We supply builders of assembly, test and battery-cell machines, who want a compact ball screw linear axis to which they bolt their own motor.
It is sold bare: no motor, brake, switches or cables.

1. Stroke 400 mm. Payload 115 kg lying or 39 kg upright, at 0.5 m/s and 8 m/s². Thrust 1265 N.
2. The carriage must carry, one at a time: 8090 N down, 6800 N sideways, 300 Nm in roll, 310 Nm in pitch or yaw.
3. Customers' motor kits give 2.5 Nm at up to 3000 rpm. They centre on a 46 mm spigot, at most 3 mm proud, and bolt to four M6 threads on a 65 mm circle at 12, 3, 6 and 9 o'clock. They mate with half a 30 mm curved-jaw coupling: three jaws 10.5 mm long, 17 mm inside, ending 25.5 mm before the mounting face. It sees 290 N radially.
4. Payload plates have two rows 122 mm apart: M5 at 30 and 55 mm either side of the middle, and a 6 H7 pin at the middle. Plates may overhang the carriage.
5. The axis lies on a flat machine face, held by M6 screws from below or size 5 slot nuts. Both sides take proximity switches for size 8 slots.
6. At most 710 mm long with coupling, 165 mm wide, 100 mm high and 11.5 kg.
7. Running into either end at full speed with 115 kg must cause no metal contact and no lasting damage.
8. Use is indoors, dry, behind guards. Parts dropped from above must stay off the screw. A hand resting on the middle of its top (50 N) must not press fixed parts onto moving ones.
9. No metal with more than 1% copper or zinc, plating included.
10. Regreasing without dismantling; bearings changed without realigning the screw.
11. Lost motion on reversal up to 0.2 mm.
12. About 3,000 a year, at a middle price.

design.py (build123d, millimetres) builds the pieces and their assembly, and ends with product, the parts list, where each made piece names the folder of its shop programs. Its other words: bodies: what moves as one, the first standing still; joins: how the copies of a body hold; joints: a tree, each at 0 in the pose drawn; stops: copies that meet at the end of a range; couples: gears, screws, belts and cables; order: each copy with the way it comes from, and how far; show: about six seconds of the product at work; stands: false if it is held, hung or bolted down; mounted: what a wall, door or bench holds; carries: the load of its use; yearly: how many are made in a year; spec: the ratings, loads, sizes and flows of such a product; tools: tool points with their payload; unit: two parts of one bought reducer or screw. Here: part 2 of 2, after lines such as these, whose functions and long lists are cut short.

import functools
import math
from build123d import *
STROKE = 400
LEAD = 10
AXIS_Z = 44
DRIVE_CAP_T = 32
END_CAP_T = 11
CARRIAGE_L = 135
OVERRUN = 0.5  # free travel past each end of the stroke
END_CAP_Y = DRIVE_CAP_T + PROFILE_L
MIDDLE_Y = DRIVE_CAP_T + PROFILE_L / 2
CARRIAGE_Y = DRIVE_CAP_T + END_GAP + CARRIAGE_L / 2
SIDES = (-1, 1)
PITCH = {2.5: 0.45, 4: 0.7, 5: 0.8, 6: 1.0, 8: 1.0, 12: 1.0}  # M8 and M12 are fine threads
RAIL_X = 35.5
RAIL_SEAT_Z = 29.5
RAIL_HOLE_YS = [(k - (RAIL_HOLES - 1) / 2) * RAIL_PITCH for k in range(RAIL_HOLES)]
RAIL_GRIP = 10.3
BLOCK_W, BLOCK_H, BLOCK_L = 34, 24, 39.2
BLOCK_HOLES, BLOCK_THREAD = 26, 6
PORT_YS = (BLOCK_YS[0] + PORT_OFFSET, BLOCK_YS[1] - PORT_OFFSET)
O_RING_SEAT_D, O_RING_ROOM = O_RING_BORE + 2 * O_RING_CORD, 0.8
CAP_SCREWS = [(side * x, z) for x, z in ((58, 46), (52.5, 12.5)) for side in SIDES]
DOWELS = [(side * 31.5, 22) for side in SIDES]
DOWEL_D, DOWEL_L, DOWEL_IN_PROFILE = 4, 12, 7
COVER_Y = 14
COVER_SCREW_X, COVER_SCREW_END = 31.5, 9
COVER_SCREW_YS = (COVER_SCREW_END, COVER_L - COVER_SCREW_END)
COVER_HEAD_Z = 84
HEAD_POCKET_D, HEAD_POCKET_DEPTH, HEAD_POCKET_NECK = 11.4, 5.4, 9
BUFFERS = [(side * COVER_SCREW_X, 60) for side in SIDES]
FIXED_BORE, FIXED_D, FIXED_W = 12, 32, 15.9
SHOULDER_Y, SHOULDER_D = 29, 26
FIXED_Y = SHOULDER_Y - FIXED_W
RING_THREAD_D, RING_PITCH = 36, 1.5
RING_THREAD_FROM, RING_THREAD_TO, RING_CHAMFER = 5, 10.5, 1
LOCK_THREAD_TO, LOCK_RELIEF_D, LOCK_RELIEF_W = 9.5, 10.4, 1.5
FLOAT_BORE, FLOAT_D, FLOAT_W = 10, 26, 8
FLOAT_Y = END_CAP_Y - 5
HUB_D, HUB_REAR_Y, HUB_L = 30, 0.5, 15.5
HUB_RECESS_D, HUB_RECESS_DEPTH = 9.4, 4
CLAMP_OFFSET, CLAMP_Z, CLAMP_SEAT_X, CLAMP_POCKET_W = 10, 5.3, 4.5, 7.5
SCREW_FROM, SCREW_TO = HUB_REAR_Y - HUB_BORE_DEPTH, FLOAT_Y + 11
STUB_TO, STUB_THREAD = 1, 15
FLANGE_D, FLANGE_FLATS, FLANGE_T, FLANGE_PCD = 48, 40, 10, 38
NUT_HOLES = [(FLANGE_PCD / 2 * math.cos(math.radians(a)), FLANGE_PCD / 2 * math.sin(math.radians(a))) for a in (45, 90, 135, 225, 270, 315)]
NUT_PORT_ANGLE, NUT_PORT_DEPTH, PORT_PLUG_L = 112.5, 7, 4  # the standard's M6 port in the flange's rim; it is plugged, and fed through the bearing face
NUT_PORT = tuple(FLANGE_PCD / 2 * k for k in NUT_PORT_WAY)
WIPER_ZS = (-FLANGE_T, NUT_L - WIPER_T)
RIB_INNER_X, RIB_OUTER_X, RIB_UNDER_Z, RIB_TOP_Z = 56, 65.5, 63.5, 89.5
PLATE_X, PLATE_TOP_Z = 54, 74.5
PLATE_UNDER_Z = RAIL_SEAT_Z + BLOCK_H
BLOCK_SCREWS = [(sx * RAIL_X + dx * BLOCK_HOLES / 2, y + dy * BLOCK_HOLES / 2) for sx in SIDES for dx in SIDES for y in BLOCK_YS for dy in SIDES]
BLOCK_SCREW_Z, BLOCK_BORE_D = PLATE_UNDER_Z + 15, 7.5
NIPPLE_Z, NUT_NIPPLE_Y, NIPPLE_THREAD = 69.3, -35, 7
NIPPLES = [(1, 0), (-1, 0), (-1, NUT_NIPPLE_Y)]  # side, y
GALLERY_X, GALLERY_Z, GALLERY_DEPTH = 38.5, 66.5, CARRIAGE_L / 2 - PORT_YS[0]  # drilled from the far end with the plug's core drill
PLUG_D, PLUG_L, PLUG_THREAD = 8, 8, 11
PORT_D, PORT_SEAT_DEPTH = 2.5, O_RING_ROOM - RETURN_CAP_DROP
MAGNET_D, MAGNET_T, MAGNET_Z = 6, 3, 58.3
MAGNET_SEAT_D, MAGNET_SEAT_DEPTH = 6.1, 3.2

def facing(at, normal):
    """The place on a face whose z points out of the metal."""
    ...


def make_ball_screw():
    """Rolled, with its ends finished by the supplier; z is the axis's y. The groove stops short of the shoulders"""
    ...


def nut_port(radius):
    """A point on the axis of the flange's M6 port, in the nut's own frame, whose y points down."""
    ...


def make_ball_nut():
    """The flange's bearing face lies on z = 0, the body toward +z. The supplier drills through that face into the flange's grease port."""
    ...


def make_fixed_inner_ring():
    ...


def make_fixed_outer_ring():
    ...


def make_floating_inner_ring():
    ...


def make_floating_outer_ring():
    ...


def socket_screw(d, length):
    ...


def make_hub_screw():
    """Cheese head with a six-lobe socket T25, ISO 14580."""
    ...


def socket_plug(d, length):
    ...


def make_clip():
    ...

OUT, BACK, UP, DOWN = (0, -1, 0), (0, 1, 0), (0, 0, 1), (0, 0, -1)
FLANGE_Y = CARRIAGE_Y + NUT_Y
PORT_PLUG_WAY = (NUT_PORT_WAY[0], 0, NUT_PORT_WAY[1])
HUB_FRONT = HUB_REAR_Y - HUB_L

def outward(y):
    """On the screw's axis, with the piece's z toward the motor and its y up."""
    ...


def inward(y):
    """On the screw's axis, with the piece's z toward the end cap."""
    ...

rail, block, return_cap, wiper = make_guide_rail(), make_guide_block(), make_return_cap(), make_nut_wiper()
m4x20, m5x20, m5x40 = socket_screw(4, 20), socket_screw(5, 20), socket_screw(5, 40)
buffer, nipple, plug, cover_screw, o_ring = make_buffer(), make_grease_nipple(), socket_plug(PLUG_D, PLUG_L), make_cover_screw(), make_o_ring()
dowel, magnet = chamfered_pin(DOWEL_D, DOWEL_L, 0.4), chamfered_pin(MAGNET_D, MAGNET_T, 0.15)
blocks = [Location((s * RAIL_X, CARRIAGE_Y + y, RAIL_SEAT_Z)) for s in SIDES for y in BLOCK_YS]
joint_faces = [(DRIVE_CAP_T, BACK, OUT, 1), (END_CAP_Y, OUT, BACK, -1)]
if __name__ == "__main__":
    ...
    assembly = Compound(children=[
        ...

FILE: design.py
        *[facing((x, y, z), inside) * buffer for y, inside, _, _ in joint_faces for x, z in BUFFERS],  # Buffer
        *[Location((s * RAIL_X, MIDDLE_Y, RAIL_SEAT_Z)) * rail for s in SIDES],  # Guide rail
        *[place * block for place in blocks],  # Guide block
        *[place * Rot(0, 0, turn) * return_cap for place in blocks for turn in (0, 180)],  # Return cap
        inward(0) * make_ball_screw(),  # Ball screw-1
        inward(FLANGE_Y) * make_ball_nut(),  # Ball nut-1
        inward(FLANGE_Y) * facing(nut_port(FLANGE_D / 2), (*nut_port(1)[:2], 0)) * socket_plug(6, PORT_PLUG_L),  # Port plug-1
        *[inward(FLANGE_Y + z) * wiper for z in WIPER_ZS],  # Nut wiper
        inward(FIXED_Y) * make_fixed_inner_ring(),  # Fixed inner ring-1
        inward(FIXED_Y) * make_fixed_outer_ring(),  # Fixed outer ring-1
        inward(FLOAT_Y) * make_floating_inner_ring(),  # Floating inner ring-1
        inward(FLOAT_Y) * make_floating_outer_ring(),  # Floating outer ring-1
        inward(FLOAT_Y + FLOAT_W) * Rot(0, 0, 90) * make_clip(),  # Clip-1
        *[Location((s * RAIL_X, MIDDLE_Y + y, RAIL_SEAT_Z + RAIL_GRIP)) * m4x20 for s in SIDES for y in RAIL_HOLE_YS],  # Rail screw
        *[Location((x, CARRIAGE_Y + y, BLOCK_SCREW_Z)) * m4x20 for x, y in BLOCK_SCREWS],  # Block screw
        *[facing((x, FLANGE_Y - FLANGE_T, AXIS_Z + z), OUT) * m5x20 for x, z in NUT_HOLES],  # Nut screw
        *[Location((x, HEAD_POCKET_DEPTH, z), (90, 0, 0)) * m5x40 for x, z in CAP_SCREWS],  # Drive cap screw
        *[Location((x, END_CAP_Y + END_CAP_T - HEAD_POCKET_DEPTH, z), (-90, 0, 0)) * m5x20 for x, z in CAP_SCREWS],  # End cap screw
        *[Location((s * COVER_SCREW_X, COVER_Y + y, COVER_HEAD_Z)) * cover_screw for y in COVER_SCREW_YS for s in SIDES],  # Cover screw
        outward(HUB_FRONT + HUB_RECESS_DEPTH) * make_hub_screw(),  # Hub screw-1
        facing((CLAMP_SEAT_X, HUB_REAR_Y - CLAMP_Z, AXIS_Z + CLAMP_OFFSET), (1, 0, 0)) * socket_screw(4, 12),  # Clamp screw-1
        *[facing((x, y + way * DOWEL_IN_PROFILE, z), outside) * dowel for y, _, outside, way in joint_faces for x, z in DOWELS],  # Dowel
        *[Location((s * RIB_OUTER_X, CARRIAGE_Y + y, NIPPLE_Z), (0, s * 90, 0)) * nipple for s, y in NIPPLES],  # Grease nipple
        *[facing((s * GALLERY_X, CARRIAGE_Y + CARRIAGE_L / 2 - 0.3, GALLERY_Z), BACK) * plug for s in SIDES],  # Grease plug
        *[Location((s * RAIL_X, CARRIAGE_Y + y, PLATE_UNDER_Z + PORT_SEAT_DEPTH - O_RING_ROOM / 2)) * o_ring for s in SIDES for y in PORT_YS],  # O-ring
        facing((NUT_PORT[0], FLANGE_Y + O_RING_ROOM / 2, AXIS_Z + NUT_PORT[1]), OUT) * o_ring,  # O-ring-5
        *[facing((s * (PLATE_X - MAGNET_SEAT_DEPTH), CARRIAGE_Y, MAGNET_Z), (s, 0, 0)) * magnet for s in SIDES],  # Magnet
    ])


def copies(piece, first, last):
    return [f"{piece}-{k}" for k in range(first, last + 1)]


GUIDE = "linear guide slide size 15, accuracy class H, rail 570 with two slim blocks"
BALL_SCREW = "ball screw 16x10 rolled, finished ends, flanged nut DIN 69051 B, its M6 flange port cross-drilled to the bearing face"
FIXED_BEARING = "double-row angular contact ball bearing 3201-2RS, 12x32x15.9"
FLOAT_BEARING = "deep-groove ball bearing 6000-2RS C3, 10x26x8"
TURNS = 360 * STROKE / LEAD
TRAVEL = (-OVERRUN, STROKE + OVERRUN)

# The axis is sold bare. Motor, brake, encoder, switches, supply and stop circuit are the customer's, so it has no drives and no cables.
# The side gaps are open and the screw back-drives: the customer guards the axis, and brakes it if it stands upright.
product = {
    "name": "Ball screw linear axis, size 120, 400 mm stroke",
    "yearly": 3000,
    "pieces": {
        "Profile": {"folder": "profile", "material": "aluminium 6063-T6", "finish": "anodised aluminium"},
        "Drive cap": {"folder": "drive_cap", "material": "aluminium AlSi10Mg(Fe)", "finish": "#c2c3c5 paint"},
        "End cap": {"folder": "end_cap", "material": "aluminium AlSi10Mg(Fe)", "finish": "#c2c3c5 paint"},
        "Cover": {"folder": "cover", "material": "aluminium 6063-T6", "finish": "anodised aluminium"},
        "Carriage": {"folder": "carriage", "material": "aluminium 6063-T6", "finish": "anodised aluminium"},
        "Retainer ring": {"folder": "retainer_ring", "material": "stainless steel 303", "finish": "stainless steel",
                          "threads": [{"male": True, "d": RING_THREAD_D, "pitch": RING_PITCH, "from": [0, 0, -RING_THREAD_FROM], "to": [0, 0, -RING_THREAD_TO]}]},
        "Coupling hub": {"folder": "coupling_hub", "material": "aluminium 6061-T6", "finish": "aluminium"},
        "Spacer": {"folder": "spacer", "material": "stainless steel 303", "finish": "stainless steel"},
        "Buffer": {"folder": "buffer", "material": "TPU", "finish": "black plastic"},
        "Guide rail": {"bought": GUIDE, "material": "steel", "finish": "blackened steel", "grams": 800},
        "Guide block": {"bought": GUIDE, "material": "steel", "finish": "steel", "grams": 138,
                        "threads": [{"male": False, "d": 4, "pitch": PITCH[4], "from": [dx * BLOCK_HOLES / 2, dy * BLOCK_HOLES / 2, BLOCK_H],
                                     "to": [dx * BLOCK_HOLES / 2, dy * BLOCK_HOLES / 2, BLOCK_H - BLOCK_THREAD]} for dx in SIDES for dy in SIDES]},
        "Return cap": {"bought": GUIDE, "material": "acetal (POM)", "finish": "black plastic", "grams": 6},
        "Ball screw": {"bought": BALL_SCREW, "material": "steel", "finish": "steel", "grams": 830,
                       "threads": [{"male": False, "d": 5, "pitch": PITCH[5], "from": [0, 0, SCREW_FROM], "to": [0, 0, SCREW_FROM + STUB_THREAD]},
                                   {"male": True, "d": FIXED_BORE, "pitch": PITCH[FIXED_BORE], "from": [0, 0, STUB_TO], "to": [0, 0, LOCK_THREAD_TO]}]},
        "Ball nut": {"bought": BALL_SCREW, "material": "steel", "finish": "steel", "grams": 215,
                     "threads": [{"male": False, "d": 6, "pitch": PITCH[6], "from": nut_port(FLANGE_D / 2), "to": nut_port(FLANGE_D / 2 - NUT_PORT_DEPTH)}]},
        "Nut wiper": {"bought": BALL_SCREW, "material": "acetal (POM)", "finish": "black plastic", "grams": 1},
        "Fixed inner ring": {"bought": FIXED_BEARING, "material": "steel", "finish": "steel", "grams": 16},
        "Fixed outer ring": {"bought": FIXED_BEARING, "material": "steel", "finish": "steel", "grams": 42},
        "Floating inner ring": {"bought": FLOAT_BEARING, "material": "steel", "finish": "steel", "grams": 5},
        "Floating outer ring": {"bought": FLOAT_BEARING, "material": "steel", "finish": "steel", "grams": 14},
        "Lock nut": {"bought": "ISO4035 M12x1", "finish": "blackened steel"},
        "Clip": {"bought": "DIN6799 8"},
        "Rail screw": {"bought": "ISO4762 M4x20"},
        "Block screw": {"bought": "ISO4762 M4x20"},
        "Nut screw": {"bought": "ISO4762 M5x20"},
        "Drive cap screw": {"bought": "ISO4762 M5x40", "finish": "stainless steel"},
        "End cap screw": {"bought": "ISO4762 M5x20", "finish": "stainless steel"},
        "Cover screw": {"bought": "ISO10642 M4x10", "finish": "stainless steel"},
        "Hub screw": {"bought": "six-lobe cheese head screw ISO 14580 M5x16", "material": "steel", "finish": "stainless steel", "grams": 3.7,
                      "threads": [{"male": True, "d": 5, "pitch": PITCH[5], "from": [0, 0, 0], "to": [0, 0, -16]}]},
        "Clamp screw": {"bought": "ISO4762 M4x12", "finish": "stainless steel"},
        "Dowel": {"bought": "ISO2338 4x12"},
        "Grease nipple": {"bought": "grease nipple DIN 71412 A M6, short", "material": "stainless steel 303", "finish": "stainless steel", "grams": 2.5,
                          "threads": [{"male": True, "d": 6, "pitch": PITCH[6], "from": [0, 0, 0], "to": [0, 0, -5]}]},
        "Grease plug": {"bought": "taper screw plug DIN 906 M8x1", "material": "steel", "finish": "blackened steel", "grams": 2.3,
                        "threads": [{"male": True, "d": PLUG_D, "pitch": PITCH[PLUG_D], "from": [0, 0, 0], "to": [0, 0, -PLUG_L]}]},
        "Port plug": {"bought": "ISO4026 M6x4"},
        "O-ring": {"bought": "ORING 3x1"},
        "Magnet": {"bought": "MAGNET 6x3"},
    },
    "bodies": {
        "frame": ["Profile-1"],
        "spindle": ["Ball screw-1", "Coupling hub-1", "Hub screw-1", "Clamp screw-1", "Lock nut-1", "Spacer-1", "Fixed inner ring-1", "Floating inner ring-1", "Clip-1"],
        "carriage": ["Carriage-1", "Ball nut-1", *copies("Nut wiper", 1, 2), *copies("Guide block", 1, 4), *copies("Return cap", 1, 8), *copies("Block screw", 1, 16), *copies("Nut screw", 1, 6),
                     *copies("Grease nipple", 1, 3), *copies("Grease plug", 1, 2), "Port plug-1", *copies("O-ring", 1, 5), *copies("Magnet", 1, 2)],
    },
    "joins": [
        *[[dowel, "Profile-1", "press"] for dowel in copies("Dowel", 1, 4)],
        *[[buffer, "Drive cap-1", "press"] for buffer in copies("Buffer", 1, 2)],
        *[[buffer, "End cap-1", "press"] for buffer in copies("Buffer", 3, 4)],
        *[[magnet, "Carriage-1", "glue"] for magnet in copies("Magnet", 1, 2)],
        *[[plug, "Carriage-1", "glue"] for plug in copies("Grease plug", 1, 2)],  # screwed in with thread sealant
        ["Port plug-1", "Ball nut-1", "glue"],  # screwed in with thread sealant
        ["Lock nut-1", "Ball screw-1", "glue"],  # screwed on with releasable thread locker
        ["Retainer ring-1", "Drive cap-1", "glue"],  # screwed in with releasable thread locker
        ["Hub screw-1", "Ball screw-1", "glue"],  # screwed in with releasable thread locker, as are the clamp, nut and block screws
        *[[wiper, "Ball nut-1", "press"] for wiper in copies("Nut wiper", 1, 2)],  # they come fixed in the bought nut
        ["Floating inner ring-1", "Ball screw-1", "press"],
        ["Coupling hub-1", "Ball screw-1", "clamp"],
    ],
    "joints": [
        {"name": "screw", "type": "hinge", "on": "frame", "moves": "spindle", "at": [0, SHOULDER_Y - FIXED_W / 2, AXIS_Z], "axis": OUT, "range": [360 * y / LEAD for y in TRAVEL]},
        {"name": "stroke", "type": "slide", "on": "frame", "moves": "carriage", "at": [0, CARRIAGE_Y, AXIS_Z], "axis": BACK, "range": list(TRAVEL)},
    ],
    "couples": [{"follows": "stroke", "drive": "screw", "ratio": LEAD / 360, "between": ["Ball nut-1", "Ball screw-1"], "unit": True}],
    "stops": [{"joint": "stroke", "at": TRAVEL[0], "between": ["Carriage-1", "Buffer-1"]}, {"joint": "stroke", "at": TRAVEL[1], "between": ["Carriage-1", "Buffer-3"]}],
    "tools": [{"on": "Carriage-1", "at": [0, CARRIAGE_Y, RIB_TOP_Z], "payload_kg": 115}],  # lying; 39 kg upright
    "order": [
        {"put": ["Profile-1"]},
        {"put": copies("Dowel", 1, 2), "from": OUT, "travel": 15},
        {"put": copies("Dowel", 3, 4), "from": BACK, "travel": 15},
        {"put": copies("Guide rail", 1, 2), "from": UP, "travel": 40},
        {"put": copies("Rail screw", 1, 20), "from": UP, "travel": 45},  # then hard-setting resin fills the play on each rail's inner side
        {"group": "slide", "steps": [
            {"put": ["Carriage-1"]},  # lies on its ribs in an open fixture, with the block seats in view
            {"put": copies("Grease plug", 1, 2), "from": BACK, "travel": 12},
            {"put": ["Magnet-1"], "from": [-1, 0, 0], "travel": 20},
            {"put": ["Magnet-2"], "from": [1, 0, 0], "travel": 20},
            {"put": ["Grease nipple-1"], "from": [1, 0, 0], "travel": 10},
            {"put": copies("Grease nipple", 2, 3), "from": [-1, 0, 0], "travel": 10},
            {"put": copies("O-ring", 1, 4), "from": DOWN, "travel": 40},
            {"put": [*copies("Guide block", 1, 4), *copies("Return cap", 1, 8)], "from": DOWN, "travel": 40},  # on their transport arbors
            {"put": copies("Block screw", 9, 16), "from": UP, "travel": 45},  # the right blocks, tight against the shoulder
            {"put": copies("Block screw", 1, 4), "from": UP, "travel": 45},  # these only keep the left blocks on
        ]},
        {"put": ["@slide"], "from": OUT, "travel": 160},  # the rails push the arbors out
        {"put": copies("Block screw", 5, 8), "from": UP, "travel": 45},  # the left blocks now follow their rail, and all their screws are tightened
        {"put": ["O-ring-5"], "from": OUT, "travel": 15},
        {"group": "ball screw", "steps": [{"put": ["Ball screw-1", "Ball nut-1", *copies("Nut wiper", 1, 2)]}, {"put": ["Port plug-1"], "from": PORT_PLUG_WAY, "travel": 10}]},
        {"put": ["@ball screw"], "from": OUT, "travel": SCREW_TO - DRIVE_CAP_T + 5},
        {"put": copies("Nut screw", 1, 6), "from": OUT, "travel": 25},  # tightened while both journals lie in setting gauges on the profile's dowels
        {"group": "drive end", "steps": [{"put": ["Drive cap-1"]}, {"put": copies("Buffer", 1, 2), "from": BACK, "travel": 10}]},
        {"put": ["@drive end"], "from": OUT, "travel": 65},
        {"put": copies("Drive cap screw", 1, 4), "from": OUT, "travel": 50},
        {"put": ["Fixed inner ring-1", "Fixed outer ring-1"], "from": OUT, "travel": 40},
        {"put": ["Spacer-1"], "from": OUT, "travel": 25},
        {"put": ["Lock nut-1"], "from": OUT, "travel": 20},
        {"put": ["Retainer ring-1"], "from": OUT, "travel": 25},
        {"group": "coupling", "steps": [{"put": ["Coupling hub-1"]}, {"put": ["Clamp screw-1"], "from": [1, 0, 0], "travel": 30}]},
        {"put": ["@coupling"], "from": OUT, "travel": 15},
        {"put": ["Hub screw-1"], "from": OUT, "travel": 35},  # draws the hub onto the spindle's end; tightened after the clamp screw
        {"put": ["Floating inner ring-1", "Floating outer ring-1"], "from": BACK, "travel": 15},
        {"put": ["Clip-1"], "from": UP, "travel": 30},
        {"group": "far end", "steps": [{"put": ["End cap-1"]}, {"put": copies("Buffer", 3, 4), "from": OUT, "travel": 20}]},
        {"put": ["@far end"], "from": BACK, "travel": 30},
        {"put": copies("End cap screw", 1, 4), "from": BACK, "travel": 30},
        {"put": ["Cover-1"], "from": UP, "travel": 20},
        {"put": copies("Cover screw", 1, 4), "from": UP, "travel": 20},
    ],
    "show": [
        {"move": {"screw": TURNS}, "seconds": 2.2},
        {"move": {"screw": TURNS / 4}, "seconds": 1.6},
        {"move": {"screw": TURNS / 2}, "seconds": 0.9},
        {"move": {"screw": 0}, "seconds": 1.3},
    ],
    "carries": [{"on": ["Carriage-1"], "newtons": 8090}],
    "stands": False,
    "mounted": ["Profile-1"],
    "spec": {
        "grams": 10212,
        "size": [148, 640.5, 89.5],
        "mates": [["Drive cap-1", "PCD 65"]],
        "work": [{"drive": "screw", "by": "motor", "out": "stroke", "travel": STROKE, "newtons": 1265, "rated": 2500}],  # N mm from the customer's motor
        "loads": [{"on": "Carriage-1", "newtons": 6800, "way": [1, 0, 0]}, {"joint": "stroke", "newtons": 1265},
                  {"joint": "screw", "newton_metres": 2.5}, {"on": "Coupling hub-1", "newtons": 290, "way": DOWN}],
    },
}
